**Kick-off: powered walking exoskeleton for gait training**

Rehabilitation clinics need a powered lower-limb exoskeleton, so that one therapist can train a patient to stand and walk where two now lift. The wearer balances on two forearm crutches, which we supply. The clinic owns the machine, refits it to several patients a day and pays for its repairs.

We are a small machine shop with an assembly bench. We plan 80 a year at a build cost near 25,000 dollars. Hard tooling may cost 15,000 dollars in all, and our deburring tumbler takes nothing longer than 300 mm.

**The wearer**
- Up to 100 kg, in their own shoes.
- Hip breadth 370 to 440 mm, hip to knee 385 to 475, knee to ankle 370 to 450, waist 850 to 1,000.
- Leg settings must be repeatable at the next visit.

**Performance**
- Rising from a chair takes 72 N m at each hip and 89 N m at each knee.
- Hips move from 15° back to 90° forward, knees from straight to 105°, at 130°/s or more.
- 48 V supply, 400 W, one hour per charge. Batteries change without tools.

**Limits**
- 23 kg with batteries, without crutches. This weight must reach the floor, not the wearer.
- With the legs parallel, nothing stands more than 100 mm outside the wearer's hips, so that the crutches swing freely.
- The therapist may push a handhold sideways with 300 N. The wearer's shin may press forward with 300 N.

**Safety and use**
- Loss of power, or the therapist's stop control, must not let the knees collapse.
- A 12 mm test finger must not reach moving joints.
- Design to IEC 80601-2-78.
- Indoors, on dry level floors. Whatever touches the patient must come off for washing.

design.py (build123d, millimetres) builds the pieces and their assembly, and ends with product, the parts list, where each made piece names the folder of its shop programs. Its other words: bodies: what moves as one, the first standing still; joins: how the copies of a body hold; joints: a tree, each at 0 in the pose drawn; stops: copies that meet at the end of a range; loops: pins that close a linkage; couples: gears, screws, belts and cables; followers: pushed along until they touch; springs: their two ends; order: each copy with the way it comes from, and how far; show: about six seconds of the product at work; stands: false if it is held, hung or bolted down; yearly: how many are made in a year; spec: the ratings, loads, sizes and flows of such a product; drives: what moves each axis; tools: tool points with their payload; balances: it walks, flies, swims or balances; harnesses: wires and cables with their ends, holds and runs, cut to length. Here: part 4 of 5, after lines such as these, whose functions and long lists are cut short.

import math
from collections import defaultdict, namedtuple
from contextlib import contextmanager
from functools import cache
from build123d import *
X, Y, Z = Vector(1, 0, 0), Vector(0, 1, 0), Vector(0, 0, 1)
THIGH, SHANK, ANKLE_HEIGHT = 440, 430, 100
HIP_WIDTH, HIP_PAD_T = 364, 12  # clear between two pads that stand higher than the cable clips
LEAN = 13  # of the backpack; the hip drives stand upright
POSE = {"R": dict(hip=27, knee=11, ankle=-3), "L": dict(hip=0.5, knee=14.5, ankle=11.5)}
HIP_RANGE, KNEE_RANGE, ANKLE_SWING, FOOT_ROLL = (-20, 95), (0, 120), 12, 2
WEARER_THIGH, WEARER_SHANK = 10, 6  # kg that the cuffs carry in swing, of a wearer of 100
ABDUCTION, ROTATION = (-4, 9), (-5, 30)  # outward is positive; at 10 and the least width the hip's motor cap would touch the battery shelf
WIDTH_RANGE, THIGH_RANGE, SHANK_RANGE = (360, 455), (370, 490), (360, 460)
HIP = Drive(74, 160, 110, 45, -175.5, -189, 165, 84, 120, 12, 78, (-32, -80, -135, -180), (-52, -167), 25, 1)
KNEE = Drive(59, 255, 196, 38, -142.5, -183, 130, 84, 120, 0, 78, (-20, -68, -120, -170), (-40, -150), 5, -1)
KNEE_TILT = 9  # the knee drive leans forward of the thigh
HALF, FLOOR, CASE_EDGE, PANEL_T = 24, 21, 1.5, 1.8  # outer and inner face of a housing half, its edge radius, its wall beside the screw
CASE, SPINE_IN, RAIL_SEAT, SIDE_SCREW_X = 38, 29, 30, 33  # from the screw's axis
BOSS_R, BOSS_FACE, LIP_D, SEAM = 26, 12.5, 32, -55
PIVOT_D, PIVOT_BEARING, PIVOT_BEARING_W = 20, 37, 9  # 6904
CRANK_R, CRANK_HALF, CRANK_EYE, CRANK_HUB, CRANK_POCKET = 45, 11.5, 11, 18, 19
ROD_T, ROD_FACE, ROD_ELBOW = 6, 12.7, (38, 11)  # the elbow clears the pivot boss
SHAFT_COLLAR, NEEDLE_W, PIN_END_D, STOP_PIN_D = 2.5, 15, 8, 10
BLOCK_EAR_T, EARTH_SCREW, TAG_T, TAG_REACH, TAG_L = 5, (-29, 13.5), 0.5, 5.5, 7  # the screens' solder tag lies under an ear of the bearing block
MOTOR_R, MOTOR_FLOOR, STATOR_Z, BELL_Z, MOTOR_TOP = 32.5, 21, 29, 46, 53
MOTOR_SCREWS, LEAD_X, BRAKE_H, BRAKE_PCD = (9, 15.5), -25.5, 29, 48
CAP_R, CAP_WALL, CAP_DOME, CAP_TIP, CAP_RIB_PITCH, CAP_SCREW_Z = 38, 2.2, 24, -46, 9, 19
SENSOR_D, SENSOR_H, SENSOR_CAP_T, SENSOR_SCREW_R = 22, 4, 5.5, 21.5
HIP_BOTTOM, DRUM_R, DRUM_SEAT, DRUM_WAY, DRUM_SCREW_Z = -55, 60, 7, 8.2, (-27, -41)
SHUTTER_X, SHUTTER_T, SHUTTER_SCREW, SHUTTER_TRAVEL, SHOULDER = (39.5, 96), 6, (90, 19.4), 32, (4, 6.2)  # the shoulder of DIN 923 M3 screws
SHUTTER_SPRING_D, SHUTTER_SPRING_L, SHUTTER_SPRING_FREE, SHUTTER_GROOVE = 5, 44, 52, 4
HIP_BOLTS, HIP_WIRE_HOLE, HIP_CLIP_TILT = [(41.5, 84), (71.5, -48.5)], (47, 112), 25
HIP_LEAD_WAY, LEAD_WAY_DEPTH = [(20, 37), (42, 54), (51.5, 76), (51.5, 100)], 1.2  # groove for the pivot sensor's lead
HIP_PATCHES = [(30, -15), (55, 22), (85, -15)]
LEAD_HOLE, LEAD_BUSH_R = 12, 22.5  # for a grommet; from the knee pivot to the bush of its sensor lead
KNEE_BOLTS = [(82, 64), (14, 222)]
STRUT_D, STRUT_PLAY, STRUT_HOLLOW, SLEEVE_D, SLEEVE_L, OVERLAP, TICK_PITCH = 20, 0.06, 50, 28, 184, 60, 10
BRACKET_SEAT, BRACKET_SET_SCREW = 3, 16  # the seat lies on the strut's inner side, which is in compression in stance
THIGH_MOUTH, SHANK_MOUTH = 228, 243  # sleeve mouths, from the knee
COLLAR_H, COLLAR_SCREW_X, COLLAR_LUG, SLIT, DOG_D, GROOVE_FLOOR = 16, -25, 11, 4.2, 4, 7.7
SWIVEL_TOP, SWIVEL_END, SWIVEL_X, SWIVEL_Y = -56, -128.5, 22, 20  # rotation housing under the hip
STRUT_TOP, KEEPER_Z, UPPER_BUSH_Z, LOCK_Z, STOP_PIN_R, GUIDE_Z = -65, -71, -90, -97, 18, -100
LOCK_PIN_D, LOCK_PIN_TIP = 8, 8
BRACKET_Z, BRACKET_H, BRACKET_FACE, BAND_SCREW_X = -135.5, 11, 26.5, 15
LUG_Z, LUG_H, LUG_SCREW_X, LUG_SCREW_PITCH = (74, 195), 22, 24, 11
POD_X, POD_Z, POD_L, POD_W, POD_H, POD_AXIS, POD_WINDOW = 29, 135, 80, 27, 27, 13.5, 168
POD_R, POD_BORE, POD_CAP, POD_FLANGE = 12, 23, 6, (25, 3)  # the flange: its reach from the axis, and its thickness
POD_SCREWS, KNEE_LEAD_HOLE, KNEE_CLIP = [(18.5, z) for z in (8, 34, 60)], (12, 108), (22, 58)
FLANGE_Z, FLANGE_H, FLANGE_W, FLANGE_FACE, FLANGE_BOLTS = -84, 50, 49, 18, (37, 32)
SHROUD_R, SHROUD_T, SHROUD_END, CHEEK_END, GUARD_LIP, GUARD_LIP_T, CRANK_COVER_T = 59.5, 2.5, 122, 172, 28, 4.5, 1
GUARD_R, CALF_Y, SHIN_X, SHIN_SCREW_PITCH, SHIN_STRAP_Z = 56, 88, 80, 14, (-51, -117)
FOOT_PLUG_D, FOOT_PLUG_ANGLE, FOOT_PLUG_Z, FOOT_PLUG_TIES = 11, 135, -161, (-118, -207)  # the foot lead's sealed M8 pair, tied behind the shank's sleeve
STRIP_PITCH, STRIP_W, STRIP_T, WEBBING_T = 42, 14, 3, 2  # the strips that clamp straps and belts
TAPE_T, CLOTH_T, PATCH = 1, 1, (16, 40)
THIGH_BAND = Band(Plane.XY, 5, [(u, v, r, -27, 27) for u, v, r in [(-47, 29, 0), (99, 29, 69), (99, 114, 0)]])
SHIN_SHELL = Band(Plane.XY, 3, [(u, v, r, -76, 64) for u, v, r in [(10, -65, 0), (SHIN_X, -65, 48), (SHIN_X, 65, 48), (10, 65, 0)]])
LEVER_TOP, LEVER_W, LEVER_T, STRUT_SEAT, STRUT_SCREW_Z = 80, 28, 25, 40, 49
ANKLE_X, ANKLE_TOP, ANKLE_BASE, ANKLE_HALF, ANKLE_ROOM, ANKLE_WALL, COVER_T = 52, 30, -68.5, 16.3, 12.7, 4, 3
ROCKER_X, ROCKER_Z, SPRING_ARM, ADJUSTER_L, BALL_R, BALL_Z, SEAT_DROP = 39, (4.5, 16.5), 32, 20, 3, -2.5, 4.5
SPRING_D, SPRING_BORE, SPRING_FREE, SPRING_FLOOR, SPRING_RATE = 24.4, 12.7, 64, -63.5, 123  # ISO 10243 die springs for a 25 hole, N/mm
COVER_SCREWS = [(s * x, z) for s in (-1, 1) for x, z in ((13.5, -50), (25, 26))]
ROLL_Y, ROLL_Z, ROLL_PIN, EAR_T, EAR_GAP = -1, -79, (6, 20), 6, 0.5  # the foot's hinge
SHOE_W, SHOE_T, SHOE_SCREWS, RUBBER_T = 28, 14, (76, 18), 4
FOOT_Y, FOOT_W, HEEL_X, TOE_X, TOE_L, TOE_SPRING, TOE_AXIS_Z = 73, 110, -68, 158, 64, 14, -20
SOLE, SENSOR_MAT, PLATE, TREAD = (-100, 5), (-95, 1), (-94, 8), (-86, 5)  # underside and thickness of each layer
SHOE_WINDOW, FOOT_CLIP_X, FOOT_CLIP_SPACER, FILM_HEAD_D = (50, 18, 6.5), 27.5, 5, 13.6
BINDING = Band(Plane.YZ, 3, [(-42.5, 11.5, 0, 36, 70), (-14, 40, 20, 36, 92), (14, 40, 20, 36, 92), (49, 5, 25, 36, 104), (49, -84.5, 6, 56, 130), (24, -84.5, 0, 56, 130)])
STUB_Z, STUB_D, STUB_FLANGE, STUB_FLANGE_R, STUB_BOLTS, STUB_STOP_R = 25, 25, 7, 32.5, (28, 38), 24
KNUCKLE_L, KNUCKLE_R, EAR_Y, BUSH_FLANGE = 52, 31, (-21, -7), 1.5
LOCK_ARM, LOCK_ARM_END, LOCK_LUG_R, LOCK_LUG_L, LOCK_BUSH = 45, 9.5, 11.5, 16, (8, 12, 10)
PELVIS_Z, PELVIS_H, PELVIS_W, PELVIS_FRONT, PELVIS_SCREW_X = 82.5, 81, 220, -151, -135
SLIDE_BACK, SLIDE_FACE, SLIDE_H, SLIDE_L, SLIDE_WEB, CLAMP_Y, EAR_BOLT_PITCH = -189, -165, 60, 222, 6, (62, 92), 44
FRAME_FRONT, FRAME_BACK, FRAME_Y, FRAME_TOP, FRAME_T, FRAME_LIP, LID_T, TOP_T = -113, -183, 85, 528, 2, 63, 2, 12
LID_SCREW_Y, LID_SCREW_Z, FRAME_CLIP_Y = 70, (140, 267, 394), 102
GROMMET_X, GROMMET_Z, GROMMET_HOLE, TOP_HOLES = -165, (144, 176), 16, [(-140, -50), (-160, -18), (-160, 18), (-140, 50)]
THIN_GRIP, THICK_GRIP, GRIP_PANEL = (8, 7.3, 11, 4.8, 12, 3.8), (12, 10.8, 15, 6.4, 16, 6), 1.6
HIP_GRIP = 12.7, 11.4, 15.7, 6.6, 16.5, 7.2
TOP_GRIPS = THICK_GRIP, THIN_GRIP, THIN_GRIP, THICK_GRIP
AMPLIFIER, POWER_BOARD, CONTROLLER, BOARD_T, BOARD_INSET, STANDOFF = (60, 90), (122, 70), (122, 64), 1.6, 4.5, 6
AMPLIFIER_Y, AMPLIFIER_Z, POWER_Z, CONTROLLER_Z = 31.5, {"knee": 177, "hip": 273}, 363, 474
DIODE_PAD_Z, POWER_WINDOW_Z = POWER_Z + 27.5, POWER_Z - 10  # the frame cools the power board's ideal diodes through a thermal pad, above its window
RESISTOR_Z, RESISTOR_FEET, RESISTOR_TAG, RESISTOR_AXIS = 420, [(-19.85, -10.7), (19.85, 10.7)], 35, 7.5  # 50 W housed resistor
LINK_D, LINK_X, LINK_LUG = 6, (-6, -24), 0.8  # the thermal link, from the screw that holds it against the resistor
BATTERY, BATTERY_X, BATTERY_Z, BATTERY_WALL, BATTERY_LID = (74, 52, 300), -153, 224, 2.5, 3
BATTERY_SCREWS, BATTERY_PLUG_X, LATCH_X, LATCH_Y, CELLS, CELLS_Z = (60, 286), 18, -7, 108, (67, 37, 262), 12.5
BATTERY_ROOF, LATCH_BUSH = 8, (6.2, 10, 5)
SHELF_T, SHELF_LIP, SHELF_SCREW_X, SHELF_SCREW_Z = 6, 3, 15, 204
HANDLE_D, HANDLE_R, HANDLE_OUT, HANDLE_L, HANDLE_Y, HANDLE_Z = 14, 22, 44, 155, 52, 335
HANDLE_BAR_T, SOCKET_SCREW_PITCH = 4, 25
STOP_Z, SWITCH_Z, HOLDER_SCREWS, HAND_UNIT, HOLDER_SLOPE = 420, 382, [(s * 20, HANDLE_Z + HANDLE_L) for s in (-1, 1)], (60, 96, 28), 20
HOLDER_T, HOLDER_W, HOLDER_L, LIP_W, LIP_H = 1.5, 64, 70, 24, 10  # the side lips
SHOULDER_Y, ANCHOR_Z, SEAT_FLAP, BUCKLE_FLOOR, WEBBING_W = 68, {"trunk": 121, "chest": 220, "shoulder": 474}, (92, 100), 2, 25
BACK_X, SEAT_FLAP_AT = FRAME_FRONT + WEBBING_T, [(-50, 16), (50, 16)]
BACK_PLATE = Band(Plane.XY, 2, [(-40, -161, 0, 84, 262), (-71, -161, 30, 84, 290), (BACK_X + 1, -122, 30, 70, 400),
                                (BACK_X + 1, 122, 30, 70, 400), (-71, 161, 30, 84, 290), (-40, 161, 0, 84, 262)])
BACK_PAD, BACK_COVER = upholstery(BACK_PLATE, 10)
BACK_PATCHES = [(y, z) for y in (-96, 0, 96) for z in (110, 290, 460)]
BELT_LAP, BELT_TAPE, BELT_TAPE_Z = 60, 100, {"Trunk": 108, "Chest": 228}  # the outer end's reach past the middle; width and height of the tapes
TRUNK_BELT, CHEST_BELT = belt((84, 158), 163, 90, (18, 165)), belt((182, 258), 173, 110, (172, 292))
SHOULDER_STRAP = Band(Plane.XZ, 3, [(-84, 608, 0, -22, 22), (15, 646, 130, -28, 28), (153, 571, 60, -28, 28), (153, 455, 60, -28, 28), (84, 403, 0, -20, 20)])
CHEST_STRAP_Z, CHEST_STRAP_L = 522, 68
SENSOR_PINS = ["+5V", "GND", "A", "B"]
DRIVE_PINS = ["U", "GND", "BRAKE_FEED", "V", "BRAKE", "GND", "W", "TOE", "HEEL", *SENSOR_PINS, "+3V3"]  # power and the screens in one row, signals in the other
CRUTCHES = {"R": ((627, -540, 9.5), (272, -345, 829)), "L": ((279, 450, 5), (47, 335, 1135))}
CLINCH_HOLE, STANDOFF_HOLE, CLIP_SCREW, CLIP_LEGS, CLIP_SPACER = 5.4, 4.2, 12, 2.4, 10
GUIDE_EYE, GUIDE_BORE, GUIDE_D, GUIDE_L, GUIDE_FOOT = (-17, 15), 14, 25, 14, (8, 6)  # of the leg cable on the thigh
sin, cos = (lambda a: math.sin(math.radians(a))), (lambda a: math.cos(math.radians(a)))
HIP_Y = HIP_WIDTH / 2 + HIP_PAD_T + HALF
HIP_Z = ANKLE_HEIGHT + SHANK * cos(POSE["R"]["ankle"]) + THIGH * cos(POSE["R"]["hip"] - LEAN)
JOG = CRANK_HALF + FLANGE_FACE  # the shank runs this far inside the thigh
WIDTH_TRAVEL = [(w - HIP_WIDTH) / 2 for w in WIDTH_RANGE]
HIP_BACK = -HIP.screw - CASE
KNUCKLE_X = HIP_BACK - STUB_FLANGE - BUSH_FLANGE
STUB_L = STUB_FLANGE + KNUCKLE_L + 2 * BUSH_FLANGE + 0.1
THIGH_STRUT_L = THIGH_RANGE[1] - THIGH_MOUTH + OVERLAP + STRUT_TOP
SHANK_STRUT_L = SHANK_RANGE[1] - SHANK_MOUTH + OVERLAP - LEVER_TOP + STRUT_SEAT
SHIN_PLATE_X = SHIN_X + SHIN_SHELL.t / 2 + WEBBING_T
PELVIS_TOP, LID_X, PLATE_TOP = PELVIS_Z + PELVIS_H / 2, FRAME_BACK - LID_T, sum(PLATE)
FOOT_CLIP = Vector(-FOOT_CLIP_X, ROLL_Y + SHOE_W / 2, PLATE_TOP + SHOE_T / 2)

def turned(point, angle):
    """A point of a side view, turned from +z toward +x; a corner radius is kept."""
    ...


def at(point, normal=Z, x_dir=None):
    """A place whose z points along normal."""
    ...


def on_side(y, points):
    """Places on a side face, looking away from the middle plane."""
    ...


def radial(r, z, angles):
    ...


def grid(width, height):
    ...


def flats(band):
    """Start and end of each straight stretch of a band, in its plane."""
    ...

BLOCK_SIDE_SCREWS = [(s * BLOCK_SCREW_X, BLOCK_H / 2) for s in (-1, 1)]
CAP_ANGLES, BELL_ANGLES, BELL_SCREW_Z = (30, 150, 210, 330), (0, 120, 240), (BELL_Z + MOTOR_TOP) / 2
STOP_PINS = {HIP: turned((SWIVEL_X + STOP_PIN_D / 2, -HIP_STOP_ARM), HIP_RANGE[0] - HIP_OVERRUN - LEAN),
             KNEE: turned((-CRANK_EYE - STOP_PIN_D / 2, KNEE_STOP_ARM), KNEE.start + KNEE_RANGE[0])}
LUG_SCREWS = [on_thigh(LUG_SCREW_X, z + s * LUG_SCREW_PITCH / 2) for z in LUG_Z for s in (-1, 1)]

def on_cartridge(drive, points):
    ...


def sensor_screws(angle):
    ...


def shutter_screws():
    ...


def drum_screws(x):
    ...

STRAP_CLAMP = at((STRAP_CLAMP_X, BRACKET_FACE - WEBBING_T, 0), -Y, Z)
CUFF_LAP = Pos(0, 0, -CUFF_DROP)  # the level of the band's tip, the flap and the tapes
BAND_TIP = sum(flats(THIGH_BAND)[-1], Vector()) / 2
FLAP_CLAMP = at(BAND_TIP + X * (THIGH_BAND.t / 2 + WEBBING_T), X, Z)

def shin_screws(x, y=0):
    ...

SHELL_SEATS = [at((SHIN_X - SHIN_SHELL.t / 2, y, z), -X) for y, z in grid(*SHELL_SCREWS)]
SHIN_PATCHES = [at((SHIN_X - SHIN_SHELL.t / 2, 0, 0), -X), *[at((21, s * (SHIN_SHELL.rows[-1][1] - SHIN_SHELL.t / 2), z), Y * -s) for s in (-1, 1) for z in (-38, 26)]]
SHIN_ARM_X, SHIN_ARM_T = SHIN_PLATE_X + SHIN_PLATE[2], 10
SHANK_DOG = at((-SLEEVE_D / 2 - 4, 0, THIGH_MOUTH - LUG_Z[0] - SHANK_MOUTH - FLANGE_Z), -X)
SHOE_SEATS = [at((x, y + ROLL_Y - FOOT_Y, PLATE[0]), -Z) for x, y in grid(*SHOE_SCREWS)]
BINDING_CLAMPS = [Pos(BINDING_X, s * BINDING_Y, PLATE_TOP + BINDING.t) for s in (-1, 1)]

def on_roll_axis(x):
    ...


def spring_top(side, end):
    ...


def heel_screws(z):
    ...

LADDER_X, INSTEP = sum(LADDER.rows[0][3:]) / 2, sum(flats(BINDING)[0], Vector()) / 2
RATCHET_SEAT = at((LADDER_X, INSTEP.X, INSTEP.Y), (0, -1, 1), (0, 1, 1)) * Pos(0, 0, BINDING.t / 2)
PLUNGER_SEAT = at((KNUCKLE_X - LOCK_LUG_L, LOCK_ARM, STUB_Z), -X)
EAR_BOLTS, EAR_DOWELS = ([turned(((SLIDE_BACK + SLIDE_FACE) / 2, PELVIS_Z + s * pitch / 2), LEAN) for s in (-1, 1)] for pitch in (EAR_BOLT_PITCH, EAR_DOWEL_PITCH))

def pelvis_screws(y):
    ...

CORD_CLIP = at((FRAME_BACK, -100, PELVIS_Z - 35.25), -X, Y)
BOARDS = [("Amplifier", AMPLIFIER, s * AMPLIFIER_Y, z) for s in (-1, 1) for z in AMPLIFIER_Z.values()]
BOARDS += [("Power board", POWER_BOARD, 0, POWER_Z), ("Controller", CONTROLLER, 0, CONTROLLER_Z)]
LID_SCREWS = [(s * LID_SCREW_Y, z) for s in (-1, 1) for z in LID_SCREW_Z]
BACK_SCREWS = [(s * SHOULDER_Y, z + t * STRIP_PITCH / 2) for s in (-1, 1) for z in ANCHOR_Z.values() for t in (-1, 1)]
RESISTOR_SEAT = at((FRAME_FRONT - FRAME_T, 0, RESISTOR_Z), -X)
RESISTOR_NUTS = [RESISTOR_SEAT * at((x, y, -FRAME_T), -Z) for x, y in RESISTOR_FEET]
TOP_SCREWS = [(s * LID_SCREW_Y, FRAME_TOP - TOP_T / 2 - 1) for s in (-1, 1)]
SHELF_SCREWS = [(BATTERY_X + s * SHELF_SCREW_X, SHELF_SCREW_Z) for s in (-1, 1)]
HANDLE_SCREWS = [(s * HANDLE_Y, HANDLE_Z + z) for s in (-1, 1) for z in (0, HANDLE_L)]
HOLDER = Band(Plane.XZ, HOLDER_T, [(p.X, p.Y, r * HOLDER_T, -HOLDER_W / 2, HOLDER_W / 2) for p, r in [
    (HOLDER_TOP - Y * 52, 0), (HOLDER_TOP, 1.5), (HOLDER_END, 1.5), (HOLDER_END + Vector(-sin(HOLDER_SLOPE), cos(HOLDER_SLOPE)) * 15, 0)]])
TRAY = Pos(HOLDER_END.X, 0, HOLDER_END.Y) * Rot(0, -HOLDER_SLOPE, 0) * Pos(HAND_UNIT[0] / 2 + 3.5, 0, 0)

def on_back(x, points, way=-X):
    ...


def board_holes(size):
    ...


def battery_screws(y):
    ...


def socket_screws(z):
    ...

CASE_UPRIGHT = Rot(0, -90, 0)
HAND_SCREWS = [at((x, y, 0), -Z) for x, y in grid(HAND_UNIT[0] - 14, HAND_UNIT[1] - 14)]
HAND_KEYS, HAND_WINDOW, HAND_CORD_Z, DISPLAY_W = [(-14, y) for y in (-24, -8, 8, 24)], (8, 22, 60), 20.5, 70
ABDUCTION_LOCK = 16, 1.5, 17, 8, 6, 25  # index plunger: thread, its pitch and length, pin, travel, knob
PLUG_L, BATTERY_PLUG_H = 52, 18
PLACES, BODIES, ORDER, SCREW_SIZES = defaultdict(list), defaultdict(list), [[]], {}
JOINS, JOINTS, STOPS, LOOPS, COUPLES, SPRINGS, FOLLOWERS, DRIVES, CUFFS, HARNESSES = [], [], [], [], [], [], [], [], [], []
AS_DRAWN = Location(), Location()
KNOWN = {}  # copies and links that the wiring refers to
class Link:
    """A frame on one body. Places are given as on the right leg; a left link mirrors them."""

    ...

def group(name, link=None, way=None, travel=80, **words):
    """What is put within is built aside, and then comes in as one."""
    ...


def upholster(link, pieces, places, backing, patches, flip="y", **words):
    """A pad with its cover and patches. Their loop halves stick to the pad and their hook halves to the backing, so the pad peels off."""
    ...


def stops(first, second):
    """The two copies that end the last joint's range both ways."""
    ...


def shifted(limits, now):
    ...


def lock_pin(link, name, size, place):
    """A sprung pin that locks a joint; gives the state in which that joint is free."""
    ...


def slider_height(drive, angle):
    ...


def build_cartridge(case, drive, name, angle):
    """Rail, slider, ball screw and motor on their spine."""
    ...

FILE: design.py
def build_linkage(case, drive, name, angle, slider, limb, crank_piece):
    """Two rods from the slider's trunnions to the crank; gives the crank and its shaft."""
    pin = Vector(CRANK_R * sin(angle), 0, CRANK_R * cos(angle))
    along = (Vector(drive.screw, 0, slider_height(drive, angle)) - pin).normalized()
    rods = case.on(body=f"{name} rods")

    def rod(s):
        place = at(pin + Y * s * (ROD_FACE + ROD_T / 2), Y, along)
        with group(f"{name} rod {'AB'[s > 0]}", rods, Y * s, 30):
            copy = rods.put(f"{name.capitalize()} rod", place, flip="z")
            rods.put("Rod bush", place * Pos(drive.rod, 0, -ROD_T / 2), way=Y, travel=10, to=copy, by="press")
        return copy

    out = Y * drive.outer
    first = rod(-1)
    crank_pin = rods.put("Crank pin", at(pin, Y), way=Y, travel=20, to=first, by="press")
    with group(f"{name} crank", case, Y, 60):
        crank = limb.put(crank_piece)
        if drive is HIP:
            limb.put("Hip drum", way=Y, travel=45)
            limb.screws("ISO7380", 4, 12, drum_screws(-CRANK_HUB - DRUM_SEAT))
        else:
            limb.put("Crank cover", at((0, CRANK_HALF + CRANK_COVER_T / 2, 0), -Y), way=Y, travel=10, flip="z", to=crank, by="glue")
        turning = Link(limb.body, case.frame, case.side)
        turning.put("Needle bearing", at(pin - Y * NEEDLE_W / 2, Y), way=-out, travel=25, to=crank, by="press")
        shaft = turning.put("Joint shaft", at((0, 0, 0), out), way=out, travel=45, to=crank, by="press")
        turning.put("Sensor magnet", at(out * (BOSS_FACE + PIVOT_BEARING_W - 2.5), out), way=out, travel=10, to=shaft, by="glue")
    JOINS.append([crank_pin, rod(1), "press"])
    slider.joint(f"{name} rod", rods, Y, point=pin + along * drive.rod)
    LOOPS.append({"between": [rods.body, limb.body], "at": case.point(pin), "axis": [0, 1, 0]})
    return crank, shaft


def build_half(case, drive, name, side, piece, limb, shaft):
    """The ram bears on the bearing's inner ring, through the half's lip, and the anvil on the shaft's other end."""
    with group(piece.lower(), case, Y * side, 40) as step:
        half = case.put(f"{piece} {case.side}")
        outer, inner = case.bearing("Pivot bearing", at((0, side * BOSS_FACE, 0), Y * side), limb, Y * -side)
        if side == drive.outer:
            case.put("Lead bush", *on_side(side * FLOOR, [turned((0, LEAD_BUSH_R), drive.sensor_lead)]), way=Y * side, travel=10, to=half, by="glue")
            x, z = STOP_PINS[drive]
            stop = case.put("Extension stop", at((x, 0, z), Y), way=Y * -side, travel=30, to=half, by="glue")
        else:
            case.put("Lead grommet", *on_side(side * HALF, [HIP_WIRE_HOLE if drive is HIP else KNEE_LEAD_HOLE]), way=Y * side, travel=10, to=half, by="snap")
    JOINS.extend([[outer, half, "press"], [inner, shaft, "press"]])
    case.screws("ISO10642", 4, 12, on_side(side * HALF, on_cartridge(drive, BLOCK_SIDE_SCREWS)))
    if drive is KNEE:
        case.screws("ISO7380", 5, 10, on_side(side * HALF, LUG_SCREWS))
    clipped = drive.side_screws[1:2] if drive is HIP and side < 0 else ()
    case.screws("ISO7380", 4, 10, on_side(side * HALF, on_cartridge(drive, [(SIDE_SCREW_X, z) for z in drive.side_screws if z not in clipped])))
    if side == drive.outer:
        KNOWN[case.side, name].update(half=half, stop=stop, open=step)
    else:
        case.put("Pivot plug", *on_side(side * HALF, [(0, 0)]), way=Y * side, travel=10, to=half, by="glue")
    return half


def build_pivot_sensor(case, drive, name):
    """Goes on once both bearings are pressed; it is soldered to the lead that waits in its bush."""
    face = case.on(Rot(0, drive.sensor_lead, 0) * Rot(0, 0, 90 + 90 * drive.outer) * Pos(0, -HALF, 0))
    with group(f"{name} sensor", face, -Y, 15):
        cap = face.put("Sensor cap", flip="x")
        sensor = face.put("Angle sensor", at((0, 0.5, 0), -Y), way=Y, travel=10, to=cap, by="glue")
    face.screws("ISO7380", 2.5, 12, on_side(-SENSOR_CAP_T, sensor_screws(0)))
    KNOWN[case.side, name].update(face=face, sensor=sensor)


def build_cap(case, drive, name):
    base = Link(case.body, case.place(Pos(drive.screw, 0, drive.top)))
    for turn in (0, 180):
        base.put(f"{name.capitalize()} motor cap", Rot(0, 0, turn), way=Y * cos(turn), travel=45)
    base.screws("ISO7380", 3, 10, radial(CAP_R, CAP_SCREW_Z, CAP_ANGLES))


def build_shutter(case, crank):
    slide, (x, y) = case.on(Pos(0, 0, HIP_BOTTOM - 0.1), "hip shutter"), SHUTTER_SCREW
    with group("hip shutter", case, -Z, 10):
        shutter = slide.put("Hip shutter")
        for s in (-1, 1):
            seat = Vector(x - SHOULDER[0] / 2, s * y, -SHUTTER_SPRING_D / 2 - 0.1)
            spring = slide.put("Shutter spring", at(seat, -X), way=Z, travel=10)
            SPRINGS.append({"copy": spring, "from": [slide.body, slide.point(seat - X * SHUTTER_SPRING_L)], "to": [case.body, slide.point(seat)]})
    screw = case.put("Shoulder screw", *shutter_screws(), way=-Z, travel=12)
    name = case.joint("hip shutter", slide, X, "slide", (x, y, -SHUTTER_T / 2), range=[0, SHUTTER_TRAVEL])
    STOPS.append({"joint": name, "at": 0, "between": [shutter, screw]})
    FOLLOWERS.append({"joint": name, "between": [shutter, crank], "toward": -1})


def build_hip(case, link):
    """The hip drive with its abduction stub, and the bushes and stop pin of the rotation housing."""
    side, now = case.side, POSE[case.side]["hip"]
    case.joint("hip", link, -Y, range=shifted(HIP_RANGE, now))
    angle = HIP.start + now - HIP_RANGE[0]
    slider = build_cartridge(case, HIP, "hip", angle)
    crank, shaft = build_linkage(case, HIP, "hip", angle, slider, link, f"Hip crank {side}")
    build_half(case, HIP, "hip", 1, "Hip outer half", link, shaft)
    half = build_half(case, HIP, "hip", -1, "Hip inner half", link, shaft)
    build_pivot_sensor(case, HIP, "hip")
    layers = [at((0, -HALF - depth, 0), -Y) for depth in (HIP_PAD_T / 2, HIP_PAD_T - CLOTH_T / 2)]
    upholster(case, ("Hip pad", "Hip cover"), layers, half, on_side(-HALF, HIP_PATCHES), "z", way=-Y, travel=10)
    case.screws("ISO7380", 4, 35, on_side(HALF, HIP_BOLTS))
    build_cap(case, HIP, "hip")
    (x, z), = on_cartridge(HIP, [(SIDE_SCREW_X, HIP.side_screws[1])])
    KNOWN[side, "hip clip"] = case.clip(7, at((x, -HALF, z), -Y, (sin(HIP_CLIP_TILT), 0, -cos(HIP_CLIP_TILT))), 12)
    stub = case.on(at((-HIP_BACK, 0, STUB_Z), X, Z))
    flange = stub.put("Abduction stub", way=Z, travel=20, flip="x")
    stub.put("Lock bush", at((0, LOCK_ARM, STUB_FLANGE), -Z), way=Z, travel=20, to=flange, by="press")
    stub.screws("ISO10642", 6, 16, [at((x, y, STUB_FLANGE)) for y, x in grid(*STUB_BOLTS)])
    stop = stub.put("Abduction stop pin", Pos(0, STUB_STOP_R, 0), way=Z, travel=20, to=flange, by="press")
    link.put("Rotation bush", Pos(0, 0, UPPER_BUSH_Z), way=-Z, to=crank, by="press")
    link.put("Flanged bush 20", at((0, 0, SWIVEL_END), -Z), way=-Z, travel=20, to=crank, by="press")
    pin = link.put("Rotation stop pin", Pos(-STOP_PIN_R, 0, SWIVEL_END - 10), way=-Z, travel=15, to=crank, by="press")  # with retaining compound
    KNOWN[side, "hip link"] = link
    return stub, stop, pin


def clamp_telescope(outer, inner, name, mouth, strut_copy, limits, now):
    """The dog screw that keys the strut and the screw that draws the collar shut."""
    dog = outer.put("Dog screw 12", *on_side(20, [(0, mouth)]), way=Y, travel=15)
    outer.screws("ISO4762", 6, 20, on_side(-COLLAR_LUG, [(COLLAR_SCREW_X, mouth)]))
    outer.joint(f"{name} length", inner, -Z, "slide", range=shifted(limits, now), holds_by=[f"Sleeve-{len(PLACES['Sleeve'])}", strut_copy])
    stops(dog, strut_copy)


def build_thigh(link, stop_pin):
    side = link.side
    strut_link = link.on(body="thigh strut")
    cuff = strut_link.on(Pos(0, 0, BRACKET_Z))
    lap = cuff.on(CUFF_LAP)
    with group("thigh strut", link, -Z, 80):
        bar = strut_link.put("Thigh strut", Pos(0, 0, STRUT_TOP - THIGH_STRUT_L), flip="x")
        bracket = cuff.put("Thigh bracket", way=Z, travel=90, flip="z", to=bar, by="glue")
        cuff.screws("ISO4026", 6, BRACKET_SET_SCREW, on_side(STRUT_D / 2 - BRACKET_SEAT + BRACKET_SET_SCREW, [(0, 0)]))
        cuff.put("Bright washer", *on_side(-SWIVEL_Y, [(0, 0)]), way=-Y, travel=10)
        cuff.screws("ISO7380", 6, 10, on_side(-SWIVEL_Y - 1.6, [(0, 0)]))
        band = cuff.put(f"Thigh band {side}", way=Y, travel=20)
        cuff.screws("ISO7380", 5, 14, on_side(BRACKET_FACE + THIGH_BAND.t, [(s * BAND_SCREW_X, 0) for s in (-1, 1)]))
        CUFFS.append({"on": band, "at": lap.point(*THIGH_BAND.rows[-1][:2], 0), "payload_kg": WEARER_THIGH})
        with group("thigh flap", lap, Z, 70):
            web = lap.put("Thigh flap", flip="z")
            lap.put("Thigh loop tape", way=Z, travel=70, flip="z", to=web, by="sew")
        lap.clamp(FLAP_CLAMP, 10)
        with group("thigh strap", cuff, Z, 70):
            web = cuff.put(f"Thigh strap {side}")
            lap.put("Thigh hook tape", way=Z, travel=70, flip="z", to=web, by="sew")
        cuff.clamp(STRAP_CLAMP, 10)
        patches = [*on_side(BRACKET_FACE + THIGH_BAND.t, [(0, 0), (-28, 0)]), CUFF_LAP * at(BAND_TIP - X * THIGH_BAND.t / 2, -X)]
        upholster(cuff, (f"Thigh pad {side}", f"Thigh cover {side}"), AS_DRAWN, band, patches, way=Vector(-1, 1, 0).normalized(), travel=10)
    link.put("Dog screw 12", at((-20, 0, KEEPER_Z), -X), way=-X, travel=20)
    lock, drawn = link.on(*on_side(-SWIVEL_Y, [(0, LOCK_Z)]), "rotation pin"), 2 * SWIVEL_Y + LOCK_PIN_TIP
    pin = lock.put("Rotation lock pin", way=Z, travel=drawn + 2)
    free = {link.joint("rotation lock", lock, Z, "slide", (0, 0, -SWIVEL_Y), range=[0, drawn], comes_out=True): drawn}
    link.joint("hip rotation", strut_link, -Z, point=(0, 0, LOCK_Z), range=ROTATION, after=free, holds_by=[pin, bar])
    stops(stop_pin, bracket)

    now = POSE[side]["knee"]
    thigh = link.on(Pos(0, 0, -THIGH), "thigh")
    case, shank = thigh.on(Rot(0, KNEE_TILT, 0)), thigh.on(Rot(0, now, 0), "shank")
    mouth = THIGH_MOUTH - COLLAR_H / 2
    first = len(JOINTS)
    with group("knee drive", thigh, -Z, 130):
        case.joint("knee", shank, Y, range=shifted(KNEE_RANGE, now))
        slider = build_cartridge(case, KNEE, "knee", KNEE.start + now)
        crank, shaft = build_linkage(case, KNEE, "knee", KNEE.start + now, slider, shank, f"Knee crank {side}")
        with group("thigh sleeve", thigh, -X, 60):
            sleeve = thigh.put("Sleeve", Pos(0, 0, THIGH_MOUTH))
            thigh.put("Sleeve lug", *[Pos(0, 0, z) for z in LUG_Z], way=-Z, travel=180, to=sleeve, by="glue")
            thigh.put("Dog screw 6", *[at((-18, 0, z), -X) for z in LUG_Z], way=-X, travel=10)
            thigh.put("Clamp collar", Pos(0, 0, mouth), way=Z, travel=25, flip="z", to=sleeve, by="clamp")
        build_half(case, KNEE, "knee", -1, "Knee outer half", shank, shaft)
        STOPS.append({"joint": f"{side} knee", "at": KNEE_RANGE[0] - now, "between": [crank, KNOWN[side, "knee"]["stop"]]})
        pod = thigh.on(Pos(POD_X, -HALF, POD_Z))
        with group("socket pod", pod, -Y, 20) as step:
            barrel = pod.put(f"Socket pod {side}")
            socket = pod.put("Leg socket", at((0, -POD_AXIS, 0), -Z), way=Z, travel=POD_L)
            pod.put("Socket nut", at((0, -POD_AXIS, 0), -Z), way=-Z, travel=10)
            pod.put("Pod cap", Pos(0, 0, POD_L - POD_CAP), way=Z, travel=10, flip="x", to=barrel, by="glue")
        pod.screws("ISO7380", 3, 6, on_side(-POD_FLANGE[1], POD_SCREWS))
        KNOWN[side, "knee"].update(thigh=thigh, pod=pod, socket=socket, open=step)
        build_half(case, KNEE, "knee", 1, "Knee inner half", shank, shaft)
        build_pivot_sensor(case, KNEE, "knee")
        case.screws("ISO7380", 4, 35, on_side(-HALF, KNEE_BOLTS))
        build_cap(case, KNEE, "knee")
        KNOWN[side, "knee clip"] = case.clip(4, at((KNEE_CLIP[0], HALF, KNEE_CLIP[1]), Y, X), 8)
    knee_joints, JOINTS[first:] = JOINTS[first:], []
    clamp_telescope(thigh, strut_link, "thigh", mouth, bar, THIGH_RANGE, THIGH)
    JOINTS[-1].update(on=strut_link.body, moves=thigh.body, at=thigh.point(0, 0, THIGH_MOUTH - OVERLAP / 2))
    JOINTS.extend(knee_joints)
    KNOWN[side, "plug"] = pod.put("Leg plug", at((0, -POD_AXIS, 0), -Z), way=-Z, travel=15, to=socket, by="press")  # it latches
    return shank


def build_shank(shank):
    flange, mouth = shank.on(Pos(0, JOG, FLANGE_Z)), COLLAR_H / 2 - SHANK_MOUTH
    tube, cuff = shank.on(Pos(0, JOG, 0)), shank.on(Pos(0, JOG + CALF_Y, FLANGE_Z))
    with group("shank sleeve", shank, Y, 20):
        bracket = flange.put("Shin bracket", flip="z")
        flange.put("Dowel 5x20", *on_side(10 - FLANGE_FACE, [(s * FLANGE_BOLTS[0] / 2, 0) for s in (-1, 1)]), way=-Y, travel=15, to=bracket, by="press")
        sleeve = tube.put("Sleeve", at((0, 0, -SHANK_MOUTH), -Z), way=-Z, to=bracket, by="glue")
        flange.put("Dog screw 6", SHANK_DOG, way=-X, travel=15)
        tube.put("Clamp collar", Pos(0, 0, mouth), way=-Z, travel=25, flip="z", to=sleeve, by="clamp")
        with group("shin cuff", cuff, Z, 120):
            shell = cuff.put("Shin shell")
            for z in SHIN_STRAP_Z:
                level = cuff.on(Pos(0, 0, z - FLANGE_Z))
                with group(f"shin strap {len(PLACES['Shin strap']) + 1}", level, Z * math.copysign(1, z - FLANGE_Z)):
                    web = level.put("Shin strap", flip="z")
                    for facing in ("Shin loop tape", "Shin hook tape"):
                        level.put(facing, way=Z, flip="z", to=web, by="sew")
            cuff.put("Shin plate", at((SHIN_PLATE_X, 0, 0), X), way=X, travel=10, flip="x")
            cuff.screws("ISO10642", 4, 10, SHELL_SEATS)
            upholster(cuff, ("Shin pad", "Shin cover"), AS_DRAWN, shell, SHIN_PATCHES, way=Z, travel=150)
        cuff.screws("ISO7380", 5, 16, shin_screws(SHIN_ARM_X + SHIN_ARM_T))
        CUFFS.append({"on": shell, "at": cuff.point(SHIN_X, 0, SHIN_SHELL.rows[1][3]), "payload_kg": WEARER_SHANK})
    shank.screws("ISO7380", 6, 35, on_side(-CRANK_HALF, [(x, FLANGE_Z + z) for x, z in grid(*FLANGE_BOLTS)]))
    lower = tube.on(Pos(0, 0, -SHANK), "shank strut")
    first = len(JOINTS)
    with group("foot", lower, -Z, 100):
        bar = build_foot(lower)
    foot_joints, JOINTS[first:] = JOINTS[first:], []
    clamp_telescope(tube, lower, "shank", mouth, bar, SHANK_RANGE, SHANK)
    JOINTS[-1].update(at=tube.point(0, 0, OVERLAP / 2 - SHANK_MOUTH))
    JOINTS.extend(foot_joints)
    KNOWN[shank.side, "shank"] = dict(tube=tube, sleeve=sleeve, bracket=bracket, lower=lower)

def build_foot(lower):
    side, now = lower.side, POSE[lower.side]["ankle"]
    ankle = lower.on(Rot(0, -now, 0), "ankle")
    housing = ankle.put("Ankle housing", flip="x")
    ankle.put("Ankle pin", at((0, -ANKLE_HALF, 0), Y), way=Y, travel=30, to=housing, by="press")
    # The springs go in free, with the adjusters backed off. Screwed down, these preload each by 7.5 mm and set the standing angle.
    # The pair gives 4.4 N m a degree, and 52 N m at the stops; the other load classes of the same size suit lighter wearers.
    with group("ankle lever", lower, Y, 35):
        lever = lower.put("Ankle lever", flip="x")
        lower.put("Ankle bush", at((0, -LEVER_T / 2, 0), Y), way=Y, travel=30, to=lever, by="press")
        bar = lower.put("Shank strut", at((0, 0, LEVER_TOP - STRUT_SEAT + SHANK_STRUT_L), -Z, -X), way=Z, travel=45, flip="x", to=lever, by="glue")
        lower.screws("ISO7380", 5, 20, on_side(-LEVER_T / 2, [(0, STRUT_SCREW_Z)]))
        for end, name in ((1, "Toe"), (-1, "Heel")):
            top = spring_top(side, end)
            lower.put("Ankle adjuster", Pos(end * SPRING_ARM, 0, BALL_Z), way=Z, travel=90)
            Link(lower.body, ankle.frame, side).put("Spring seat", Pos(top), way=-Z, travel=20)
            spring = ankle.put(f"{name} spring {side}", Pos(top.X, 0, SPRING_FLOOR), way=-Z, travel=20)
            SPRINGS.append({"copy": spring, "from": [ankle.body, ankle.point(top.X, 0, SPRING_FLOOR)], "to": [lower.body, ankle.point(top)]})
    ankle.put("Ankle cover", at((0, ANKLE_ROOM, 0), Y, -X), way=Y, travel=15, flip="x")
    ankle.screws("ISO10642", 4, 12, on_side(ANKLE_ROOM + COVER_T, COVER_SCREWS))
    lower.joint("ankle", ankle, -Y, range=shifted((-ANKLE_SWING, ANKLE_SWING), now), holds_by="load")
    stops(lever, housing)

    foot, hinge = ankle.on(Pos(0, FOOT_Y, 0), "foot"), ankle.on(body="foot")
    for place in on_roll_axis(ANKLE_X - EAR_T):
        ankle.put("Roll bush", place, way=Plane(place).z_dir, travel=10, to=housing, by="press")
    with group("ankle shoe", hinge, -Z, 20):
        shoe = hinge.put("Ankle shoe", flip="x")
        hinge.put("Ankle block", Pos(0, ROLL_Y, PLATE_TOP + SHOE_T), way=Z, travel=10, to=shoe, by="glue")
    for place in on_roll_axis(ANKLE_X - ROLL_PIN[1]):
        hinge.put("Roll pin", place, way=Plane(place).z_dir, travel=25, to=shoe, by="press")  # with retaining compound
    plate = foot.put(f"Footplate {side}", way=-Z, travel=20)
    foot.screws("ISO10642", 5, 20, SHOE_SEATS)
    ankle.joint("foot roll", hinge, X, point=(0, ROLL_Y, ROLL_Z), range=[-FOOT_ROLL, FOOT_ROLL], holds_by="load")
    stops(housing, plate)
    foot.put("Heel cup", way=Z, travel=20)
    foot.screws("ISO10642", 4, 16, heel_screws(PLATE[0]))
    film = foot.put(f"Force sensor {side}", way=-Z, travel=20, to=plate, by="glue")
    mat = foot.put(f"Sensor mat {side}", way=-Z, travel=20, to=plate, by="glue")
    foot.put(f"Sole {side}", way=-Z, travel=20, to=mat, by="glue")
    clip = hinge.clip(4, at(FOOT_CLIP, Y), 12, FOOT_CLIP_SPACER)
    foot.put("Tread", way=Z, travel=20, to=plate, by="glue")
    tab = foot.put(f"Binding tab {side}", way=Z, travel=20)
    foot.clamp(BINDING_CLAMPS[0], 12)
    with group("binding", foot, Z, 20):
        foot.put(f"Binding {side}")
        foot.put("Ratchet", RATCHET_SEAT, way=Plane(RATCHET_SEAT).z_dir, travel=20)
        under = RATCHET_SEAT * at((0, 0, -BINDING.t), -Z)
        foot.put("Binding washer", under, way=Plane(under).z_dir, travel=10)
        foot.screws("ISO7380", 4, 8, [under * Pos(0, 0, 1)])
    foot.clamp(BINDING_CLAMPS[1], 12)
    Link(foot.body, foot.frame).put("Ladder strap", Location() if side == "R" else Pos(2 * LADDER_X, 0, 0) * Rot(0, 0, 180), in_place="threaded", to=tab, by="sew")
    KNOWN[side, "foot"] = dict(foot=foot, film=film, lever=lever, clip=clip)
    return bar


def build_leg(torso):
    side = torso.side
    hip = Link(f"{side} slide", Pos(0, HIP_Y if side == "L" else -HIP_Y, HIP_Z), side)
    slide = torso.on(Pos(0, EAR_Y[1] - HIP_Y, PELVIS_Z), "slide")
    bar = slide.put("Width slide", way=-X, travel=30, flip="z")
    hip.put("Dowel 8x24", *[at((x, EAR_Y[1] + 12, z), -Y) for x, z in EAR_DOWELS], way=-Y, travel=15, to=bar, by="press")
    seats = [at((SLIDE_FACE - SLIDE_WEB, -y, PELVIS_Z), -X) for y in CLAMP_Y]
    washer = torso.put("Clamp washer", *seats, way=-X, travel=25)
    bolts = [torso.screws("ISO4762", 8, 20, [seat * Pos(0, 0, 1.6)]) for seat in seats]
    name = torso.joint("hip width", slide, -Y, "slide", (SLIDE_FACE, SLIDE_L - 50, 0), range=WIDTH_TRAVEL, holds_by=[washer, bar])
    STOPS.extend({"joint": name, "at": end, "between": [bolt, bar]} for end, bolt in zip(WIDTH_TRAVEL, reversed(bolts)))
    case, link = hip.on(Rot(0, 0, 180), "hip drive"), hip.on(Rot(0, LEAN - POSE[side]["hip"], 0), "hip link")
    with group("knuckle", hip, -Y, 40):
        knuckle = hip.put(f"Hip knuckle {side}")
        for x, way in ((KNUCKLE_X, X), (KNUCKLE_X - KNUCKLE_L, -X)):
            hip.put("Flanged bush 25", at((x, 0, STUB_Z), way), way=way, travel=20, to=knuckle, by="press")
    hip.screws("ISO4762", 8, 25, on_side(EAR_Y[0] + 5, EAR_BOLTS))
    first = len(JOINTS)
    with group("hip drive", hip, X, 70):
        stub, stop, rotation_stop = build_hip(case, link)
    hip_joints, JOINTS[first:] = JOINTS[first:], []
    KNOWN[side, "hip grip"] = torso.grip(HIP_GRIP, *on_side(-FRAME_Y, [(GROMMET_X, GROMMET_Z[1])]), "Torso frame-1")
    stub.put("Stub cap", Pos(0, 0, STUB_L), way=Z, travel=15)
    stub.screws("ISO10642", 6, 16, [Pos(0, 0, STUB_L + 6)])
    free = lock_pin(hip, "abduction", ABDUCTION_LOCK, PLUNGER_SEAT)
    count = len(PLACES["Abduction stub"])
    hip.joint("abduction", stub, Z, point=(0, 0, STUB_L / 2), range=ABDUCTION, after=free, holds_by=[f"Abduction lock pin-{count}", f"Lock bush-{count}"])
    stops(stop, knuckle)
    JOINTS.extend(hip_joints)
    guide = KNOWN[side, "guide"] = link.on(at((SWIVEL_X, 0, GUIDE_Z), X, Y))  # as the hip bends, the cable's slack slides into its loop at the knee
    guide.put("Cable guide", way=Z, travel=10)
    guide.screws("ISO7380", 4, 12, [at((0, 0, GUIDE_FOOT[1]))])
    build_shank(build_thigh(link, rotation_stop))
    build_shutter(case, f"Hip crank {side}-1")
    KNOWN[side, "pelvis clip"] = case.clip(8, at((HIP_BOLTS[0][0], -HALF, HIP_BOLTS[0][1]), -Y, Z), 10)
    KNOWN[side, "frame clip"] = torso.clip(8, at((GROMMET_X - CLIP_SCREW, -FRAME_CLIP_Y, PELVIS_TOP), Z, -X), 20, CLIP_SPACER)


def build_battery(torso):
    bay = torso.on(Pos(BATTERY_X, -FRAME_Y, BATTERY_Z))
    bay.put("Battery shelf", way=-Y, travel=20, flip="x")
    torso.screws("ISO7380", 4, 12, on_side(-FRAME_Y - 6, SHELF_SCREWS))
    with group("battery", bay, path=[bay.way(Z * (SHELF_LIP + 0.3)), bay.way(Y * -40), bay.way(X * -90)]):
        case = bay.put(f"Battery case {bay.side}", CASE_UPRIGHT)
        bay.put("Insert", *battery_screws(-BATTERY_LID), way=Y, travel=10, to=case, by="press")  # knurled, and pressed in hot
        bay.put("Insert", *socket_screws(BATTERY[2]), way=Z, travel=10, to=case, by="press")
        bay.put("Latch bush", Pos(LATCH_X, FRAME_Y - LATCH_Y, BATTERY[2] - LATCH_BUSH[2]), way=Z, travel=10, to=case, by="glue")
        cells = bay.put("Cell pack", Pos(0, -BATTERY_LID - CELLS[1] / 2, CELLS_Z), way=Y, travel=50, to=case, by="glue")
        socket = bay.put("Battery socket", Pos(BATTERY_PLUG_X, FRAME_Y - LATCH_Y, BATTERY[2]), way=Z, travel=20)
        bay.screws("ISO7380", 3, 6, socket_screws(BATTERY[2] + 2))
        bay.put("Battery lid", at((0, -BATTERY_LID, BATTERY[2] / 2), Y), way=Y, travel=10)
        bay.screws("ISO10642", 3, 8, battery_screws(0))
    torso.put("Thumb screw", Pos(BATTERY_X + LATCH_X, -LATCH_Y, FRAME_TOP + 8), way=Z, travel=20)
    plug = bay.put("Battery plug", Pos(BATTERY_PLUG_X, FRAME_Y - LATCH_Y, BATTERY[2]), way=Z, travel=15, to=socket, by="press")  # held by its sprung contacts
    KNOWN[bay.side, "battery"] = dict(bay=bay, cells=cells, socket=socket, plug=plug)


def build_torso(torso):
    frame = torso.put("Torso frame")
    for places in (on_back(FRAME_FRONT - FRAME_T, BACK_SCREWS), on_back(FRAME_BACK + FRAME_T, LID_SCREWS, X),
                   *[[at((x, s * (FRAME_T - FRAME_Y), z), Y * s) for x, z in SHELF_SCREWS] for s in (-1, 1)]):
        torso.put("Clinch nut", *places, path=[torso.way(Plane(places[0]).z_dir * 8), torso.way(Z * 400)], to=frame, by="press")
    spots = [(y + u, z + v) for _, size, y, z in BOARDS for u, v in board_holes(size)]
    torso.put("Standoff", *on_back(FRAME_FRONT, spots), way=X, travel=12, to=frame, by="press")
    for s in (-1, 1):
        torso.put("Grommet", *on_side(s * FRAME_Y, [(GROMMET_X, GROMMET_Z[0])]), way=Y * s, travel=10, to=frame, by="snap")
    torso.put("Clinch nut M3", *RESISTOR_NUTS, way=X, travel=10, to=frame, by="press")
    torso.put("Brake resistor", RESISTOR_SEAT, way=-X, travel=80)  # on thermal paste
    plain, guarded = (RESISTOR_SEAT * Pos(x, y, 2) for x, y in RESISTOR_FEET)
    torso.put("Thermal link", guarded, way=-X, travel=80)
    torso.screws("ISO7380", 3, 5, [plain])
    torso.screws("ISO7380", 3, 6, [guarded * Pos(0, 0, LINK_LUG)])
    KNOWN["thermal link"] = torso.on(guarded)
    torso.put("Pelvis block", way=-Z, travel=160)
    torso.screws("ISO7380", 6, 12, pelvis_screws(-FRAME_Y) + pelvis_screws(FRAME_Y))
    cooled = [*[(y, z - 14) for piece, _, y, z in BOARDS if piece == "Amplifier"], (0, DIODE_PAD_Z)]
    torso.put("Thermal pad", *on_back(FRAME_FRONT - FRAME_T, cooled), way=-X, travel=80, to=frame, by="glue")
    for piece, _, y, z in BOARDS:
        KNOWN[y, z] = torso.put(piece, at((FRAME_FRONT - STANDOFF, y, z), -X, -Y), way=-X, travel=80)
    torso.screws("ISO7380", 3, 6, on_back(FRAME_FRONT - STANDOFF - BOARD_T, spots))
    with group("top block", torso, Z, 30):
        top = torso.put("Top block", Pos(0, 0, FRAME_TOP))
        for name, (x, y), grip in zip(("R", "step button", "hand unit", "L"), TOP_HOLES, TOP_GRIPS):
            KNOWN[name, "top grip"] = torso.grip(grip, Pos(x, y, FRAME_TOP + 8), top)
    torso.screws("ISO7380", 4, 10, on_back(FRAME_FRONT, TOP_SCREWS, X))


def close_torso(torso):
    with group("lid", torso, -X, 60):
        torso.put("Lid", at((FRAME_BACK, 0, 0), -X, -Y))
        torso.put("Handle", *[at((LID_X, s * HANDLE_Y, HANDLE_Z), -X, Z) for s in (-1, 1)], way=-X, travel=20)
        torso.put("Handle bar", *on_back(FRAME_BACK, [(0, HANDLE_Z), (0, HANDLE_Z + HANDLE_L)], X), way=X, travel=10)
        torso.screws("ISO7380", 6, 20, on_back(FRAME_BACK + HANDLE_BAR_T, HANDLE_SCREWS, X))
        for piece, z in (("Stop button", STOP_Z), ("Power switch", SWITCH_Z)):
            torso.put(piece, at((LID_X, 0, z), -X), way=-X, travel=35)
            torso.put("Switch nut", at((FRAME_BACK, 0, z), X), way=X, travel=35)
        holder = torso.put("Holder", way=-X, travel=20)
        torso.screws("ISO7380", 4, 8, on_back(LID_X - HOLDER.t, HOLDER_SCREWS))
    torso.screws("ISO7380", 4, 10, on_back(LID_X, [(y, z) for y, z in LID_SCREWS + TOP_SCREWS if z != LID_SCREW_Z[-1]]))
    for s in (-1, 1):
        KNOWN["lid clip", s] = torso.clip(4, at((LID_X, s * LID_SCREW_Y, LID_SCREW_Z[-1]), -X, Y * -s), 20, CLIP_SPACER)
    KNOWN["cord clip"] = torso.clip(4, CORD_CLIP, 20, CLIP_SPACER)
    unit = KNOWN["hand unit"] = torso.on(TRAY * Pos(0, 0, HOLDER_T / 2))
    with group("hand unit", unit, Z, 40):
        case = unit.put("Hand unit case")
        unit.put("Insert", *[p * Pos(0, 0, -3) for p in HAND_SCREWS], way=-Z, travel=10, to=case, by="press")  # knurled, and pressed in hot
        KNOWN["unit grip"] = unit.grip(THIN_GRIP, at((0, HAND_UNIT[1] / 2, HAND_CORD_Z), Y), case)
        unit.put("Display", way=-Z, travel=30, to=case, by="glue")
        base = unit.put("Hand unit base", way=-Z, travel=10)
        unit.screws("ISO10642", 3, 8, HAND_SCREWS)
        JOINS.append([unit.put("Holder magnet", way=-Z, travel=10, to=base, by="glue"), holder, "magnet"])


def dress_torso(torso):
    belts = [torso.put(piece, in_place="wound") for piece in ("Trunk belt", "Chest belt")]
    shoulders = [Pos(0, s * SHOULDER_Y, 0) for s in (-1, 1)]
    upper = [torso.put("Upper webbing", place, way=X, travel=20) for place in shoulders]
    plate = torso.put("Back plate", way=X, travel=40)
    lower = [torso.put("Lower webbing", place, way=X, travel=20) for place in shoulders]
    for name, z in ANCHOR_Z.items():
        under = WEBBING_T * (name == "chest")
        for place in shoulders:
            torso.clamp(place * at((BACK_X + BACK_PLATE.t + under, 0, z), X, Z), 16 if under else 12)
    face = BACK_X + BACK_PLATE.t
    upholster(torso, ("Back pad", "Back cover"), AS_DRAWN, plate, on_back(face, BACK_PATCHES, X), in_place="threaded")
    for y, z in SEAT_FLAP_AT:
        layers = [at((face + TAPE_T + depth, y, z), X) for depth in (0, BACK_PAD.t)]
        upholster(torso, ("Seat flap", "Seat cover"), layers, plate, on_back(face, [(y + s * 22, z + 10) for s in (-1, 1)], X), way=X, travel=20)
    for copy, band, (name, z) in zip(belts, (TRUNK_BELT, CHEST_BELT), BELT_TAPE_Z.items()):
        front, _, _, low, high = band.rows[-1]
        torso.put(f"{name} loop tape", in_place="wound", to=copy, by="sew")
        torso.put("Hook tape", at((front - band.t / 2, BELT_TAPE / 2 - BELT_LAP, z), -X), way=-Y, travel=120, to=copy, by="sew")
        pull = at((front + band.t / 2, 32 - BELT_LAP, (low + high) / 2), X, -Y)  # the ring by which the outer end is pulled tight, and torn open
        torso.put("Belt ring", pull, way=X, travel=10)
        torso.put("Ring tab", pull, way=X, travel=10, to=copy, by="sew")
    front, webs = SHOULDER_STRAP.rows[2][0] + SHOULDER_STRAP.t / 2, []
    first, *_, last = [[Vector(p.X, 0, p.Y) for p in stretch] for stretch in flats(SHOULDER_STRAP)]
    for s, place, *ends in zip((-1, 1), shoulders, upper, lower):
        buckles = []
        for copy, (end, onward), hand in zip(ends, (first, last[::-1]), (1, -1)):
            way = (onward - end).normalized()
            seat = place * at(end, way.cross(Y) * hand, way) * Pos(22, 0, SHOULDER_STRAP.t / 2)
            buckles.append(torso.put("Cam buckle", seat, way=way, travel=60, to=copy, by="clamp"))
        shoulder = torso.put("Shoulder strap", place, way=Y * s, travel=60)
        JOINS.extend([buckle, shoulder, "sew"] for buckle in buckles)
        webs.append(torso.put("Chest strap", at((front, s * (18 + CHEST_STRAP_L / 2), CHEST_STRAP_Z), X), way=X, travel=10, to=shoulder, by="sew"))
    buckle = torso.put("Buckle", at((front + WEBBING_T, 0, CHEST_STRAP_Z), X), way=X, travel=10)
    JOINS.extend([buckle, web, "sew"] for web in webs)


TORSO = Link("torso", Pos(0, 0, HIP_Z) * Rot(0, LEAN, 0))
SIDES = {side: Link("torso", TORSO.frame, side) for side in POSE}
build_torso(TORSO)
for half_torso in SIDES.values():
    build_leg(half_torso)
for half_torso in SIDES.values():
    build_battery(half_torso)
close_torso(TORSO)
dress_torso(TORSO)
for hand, (tip, aim) in CRUTCHES.items():
    shaft = (Vector(aim) - Vector(tip)).normalized()
    KNOWN[hand, "crutch"] = Link("torso", at(tip, shaft, Y.cross(shaft)))
    KNOWN[hand, "crutch"].put("Crutch", way=X, travel=50)


# ======== Wiring
# Rails. Two 48 V packs, each behind a 15 A fuse and an ideal diode, feed the power board.
#   Motor bus, 48 V, 8 A and 30 A for seconds: through two MOSFETs that conduct only while the stop button is closed and the controller's
#     watchdog holds RUN; one 8 A fuse and one "supply" harness for each amplifier.
#     It is precharged through 2.2 kilohm. Above 58.6 V a chopper gives what the motors return to the 15 ohm resistor on the frame
#     ("Resistor" harness): up to 220 W, and 400 J, or 13 degrees of warming, for one sitting down. The branch has a 5 A fuse. The controller reads
#     the chopper's drain (DUMP_LEVEL) and drops RUN if it conducts under 56 V for 0.1 s; behind that, a thermal fuse on the resistor opens at 84 C.
#   Logic, 48 V 0.86 A: 1.25 A fuse and power switch ("Lid" harness, with the stop button). From it the power board makes 5 V 0.5 A for
#     controller and hand unit, and each amplifier 5 V and 3.3 V for its processor and sensors.
#   Permit, 48 V 0.61 A: the logic rail behind the stop button and the watchdog's switch, by the "supply" harnesses. It feeds the brakes
#     and each amplifier's 12 V gate supply, and the processors read it. No motor can feed it, so a stop holds while the wearer is going down.
# Motors, 5.5 A and 15 A peak: each on its amplifier's bridge, by the "hip" harness, or by "leg" and "knee".
#   Hip and leg cable screen their phases and their twisted signal cores apart. Drain wires take the two screens to the amplifier's pins 2 and 6,
#   and at the drive, by contacts 13 and 14 of the leg plug, to a toothed tag on the block that carries the motor.
# Brakes, 48 V 0.13 A each: switched on their motor's amplifier, fed through a 0.25 A fuse from the permit rail; "hip", or "leg" and "knee".
#   The coils bear the rail without end, so a shorted switch gives them 7.8 W at most.
# Motor and pivot angle sensors: the amplifier's RS-485 port, in the same harnesses. Toe and heel cells: two filtered inputs of the knee amplifier, by the "foot" lead.
# Hand unit: the controller's serial port. Step button in the right crutch: a switch input of the controller, by a jack plug.
PHASE, SIGNAL, FINE, DRAIN = "AWG18 silicone black", "AWG26 silicone black", "AWG28 PTFE black", "0.25 mm2 flex black"
DRIVE_LOADS = {"motor": (["U", "V", "W"], 5.5), "brake": (["BRAKE_FEED", "BRAKE"], 0.13), "encoder": (SENSOR_PINS, 0.02), "pivot": (SENSOR_PINS, 0.02),
               "foot": (["TOE", "+3V3", "HEEL"], 0.01)}
CORE_AMPS = {net: amps for nets, amps in DRIVE_LOADS.values() for net in nets}
CORE = {net: k for k, net in enumerate(CORE_AMPS, 1)}  # the cores' numbers, and those of the leg plug's contacts
SCREENS = [("PHASE_SCREEN", 2, len(CORE) + 1), ("SIGNAL_SCREEN", 6, len(CORE) + 2)]  # each drain wire: its pin on the amplifier, and its number in the cable
CONTACTS = len(CORE) + len(SCREENS)
COIL_R, COIL_PITCH, COIL_TURNS, COIL_FOOT = 14, 7, 14, Vector(-222, 90, 400)  # of the hand unit's cord: heat-set turns, which stretch to an arm's length


def harness(name, after, ends, runs, holds=None, **leads):
    HARNESSES.append({"name": name, "after": after, "ends": ends, "holds": holds or {}, "runs": runs, **leads})


def end_on(link, copy, by, point, out, row=None, **words):
    return {"on": copy, "by": by, "at": link.point(point), "out": link.way(out), **({"row": link.way(row)} if row else {}), **words}


def hold(link, point, along, **words):
    return {"at": link.point(point), "along": link.way(Vector(along).normalized()), **words}


def via(link, *points):
    return [link.point(point) for point in points]


def sleeved(*run):
    return {"via": list(run), "cover": "sleeve"}


def twisted(*run):
    return {"via": list(run), "cover": "twisted"}


def drive_wires(source, *loads):
    return [[net, f"{source}.{CORE[net]}", f"{load}.{k}", PHASE if load == "motor" else SIGNAL if load == "foot" else FINE, CORE_AMPS[net]]
            for load in loads for k, net in enumerate(DRIVE_LOADS[load][0], 1)]


def hybrid(d, to, nets, wires=()):
    """A drive's cable, whose cores and drain wires fan out to the amplifier's plug."""
    pin, size = {net: k for k, net in enumerate(DRIVE_PINS, 1)}, {net: "0.75 mm2" if CORE_AMPS[net] > 1 else "0.14 mm2" for net in nets}
    return {"wires": [*[[net, f"amp.{pin[net]}", f"fan.{CORE[net]}", f"{size[net]} flex black", CORE_AMPS[net]] for net in nets],
                      *[[f"GND>{net}", f"amp.{ground}", f"fan.{k}", DRAIN, 0.05] for net, ground, k in SCREENS], *wires],
            "cables": [{"kind": f"3x0.75+{len(nets) - 3}x0.14 hybrid robot cable, phases and twisted signal cores screened apart, two drain wires", "d": d, "from": "fan", "to": to,
                        "cores": [*[[net, str(CORE[net]), str(CORE[net]), f"black {size[net]}", CORE_AMPS[net]] for net in nets],
                                  *[[net, str(k), str(k), "grey 0.25 mm2", 0.05] for net, _, k in SCREENS]]}]}


def screen_wires(source):
    """Both screens go on to the drive's solder tag."""
    return [[f"{net}>FRAME", f"{source}.{k}", "earth.1", DRAIN, 0.05] for net, _, k in SCREENS]


def amplifier_socket(side, joint, ref, **words):
    return {"board": KNOWN[AMPLIFIER_Y * (1 if side == "L" else -1), AMPLIFIER_Z[joint]], "ref": ref, **words}


def drive_ends(drive):
    base = drive["base"]
    return {"motor": end_on(base, drive["motor"], "solder", (LEAD_X, 0, STATOR_Z - 4.5), -Z, Y),
            "earth": end_on(drive["earth"], drive["tag"], "solder", (TAG_REACH, 0, TAG_L), Z, Y),
            "encoder": end_on(base, drive["encoder"], "solder", (-6, 0, drive["top"]), Z, Y),
            "brake": end_on(base, drive["brake"], "lead", (-27.7, 4, MOTOR_TOP + 18), Vector(-1, 0, -2).normalized(), Y),
            "pivot": end_on(drive["face"], drive["sensor"], "solder", (0, -1.8, SENSOR_D / 2), Z, X, pitch=1.27)}


def on_motor(drive):
    """A dab of silicone in the gap between motor housing and cap."""
    return hold(drive["base"], (-MOTOR_R - 1.4, 0, 36), Z, by="glue", on=drive["housing"])


def wire_hip(torso):
    side, drive = torso.side, KNOWN[torso.side, "hip"]
    case, base, (x, z) = drive["case"], drive["base"], HIP_WIRE_HOLE
    low, bend, high, top = (Vector(u, FLOOR + 0.1, v) for u, v in HIP_LEAD_WAY)
    harness(f"{side} hip", drive["open"],
            {"amp": amplifier_socket(side, "hip", "J2", after=f"@{side} hip drive", fitted_in_place=True, keyed="by its length"), **drive_ends(drive),
             "fan": hold(torso, (GROMMET_X, -64, GROMMET_Z[1]), -Y, by="strip"),
             "end": hold(case, (89.2, -HALF - 4.7, 85), (-cos(HIP_CLIP_TILT), 0, -sin(HIP_CLIP_TILT)), by="strip", body=case.body)},
            [["amp", 85, torso.point(-164, -36, 215), "fan"], ["fan", 21, "grip", 225, *via(torso, (-172, -145, 166), (-172, -186, 100)), "clip", 14, "end"],
             sleeved("end", 95, *via(case, (x + 6, -30, z - 3), (x, -14, z)), "fork"), twisted("fork", 55, "motor"), ["fork", 34, "earth"],
             twisted("fork", 72, base.point(-32, 0, 5), "can", 90, *via(base, (-31, -2, drive["top"] - 8), (-18, 0, drive["top"] + 9)), "encoder"), ["can", 38, "brake"],
             twisted("fork", 63, case.point(top), "high", 48, case.point(bend), "low"), sleeved("low", 42, *via(drive["face"], (0, 7, 25), (0, -1, 21.5)), "pivot")],
            {"grip": KNOWN[side, "hip grip"], "clip": KNOWN[side, "hip clip"], "fork": hold(case, (x, 0, z + 18), Z), "can": on_motor(drive),
             "high": hold(case, high + Z * 4, Z, by="glue", on=drive["half"]), "low": hold(case, (3 * low + bend) / 4, bend - low, by="glue", on=drive["half"])},
            **hybrid(7, "end", ["U", "V", "W", "BRAKE_FEED", "BRAKE", *SENSOR_PINS], drive_wires("end", "motor", "brake", "encoder", "pivot") + screen_wires("end")))


def wire_leg(torso):
    side, drive = torso.side, KNOWN[torso.side, "knee"]
    plug = end_on(drive["pod"], drive["socket"], f"push-pull {CONTACTS}", (0, -POD_AXIS, -PLUG_L), -Z, drawn=KNOWN[side, "plug"], amps=15, mm2=1)
    link, thigh = KNOWN[side, "hip link"], drive["thigh"]
    harness(f"{side} leg", KNOWN[side, "plug"],
            {"amp": amplifier_socket(side, "knee", "J2", fitted_in_place=True, keyed="by its length"), "plug": plug,
             "fan": hold(torso, (GROMMET_X, -77, GROMMET_Z[0] + 1), (0, -1, -0.5), by="strip")},
            [["amp", 60, "fan"],
             ["fan", 26, "frame", 220, *via(torso, (-150, -145, 115), (-130, -173, 55), (-95, -187, 45)), "pelvis",
              780, KNOWN[side, "hip"]["case"].point(-10, -20, 52), link.point(42, -5, -15),
              *via(KNOWN[side, "guide"], *((GUIDE_EYE[0], y, GUIDE_EYE[1]) for y in (20, 0, -20))),
              *via(thigh, (50, -34, 262), (84, -36, 162), (119, -36, 81), (123, -36, 23), (101, -36, -13), (58, -36, -21), (31, -36, 24)), "plug"]],
            {name: KNOWN[side, f"{name} clip"] for name in ("frame", "pelvis")}, **hybrid(8, "plug", list(CORE)))


def foot_plug(side, tie_z, mate):
    """One half of the inline pair, and the tie on its cable."""
    shank, after = KNOWN[side, "shank"], f"@{side} foot"
    tube, out = shank["tube"].on(Rot(0, 0, FOOT_PLUG_ANGLE)), Z * math.copysign(1, tie_z - FOOT_PLUG_Z)
    plug = end_on(tube, shank["sleeve"], "M8 3", ((SLEEVE_D + FOOT_PLUG_D) / 2 + 0.3, 0, FOOT_PLUG_Z), out, Y, mates=f"{side} {mate}", after=after)
    return plug, hold(tube, (SLEEVE_D / 2 + 2, 0, tie_z), Z, tie=shank["sleeve"], after=after)
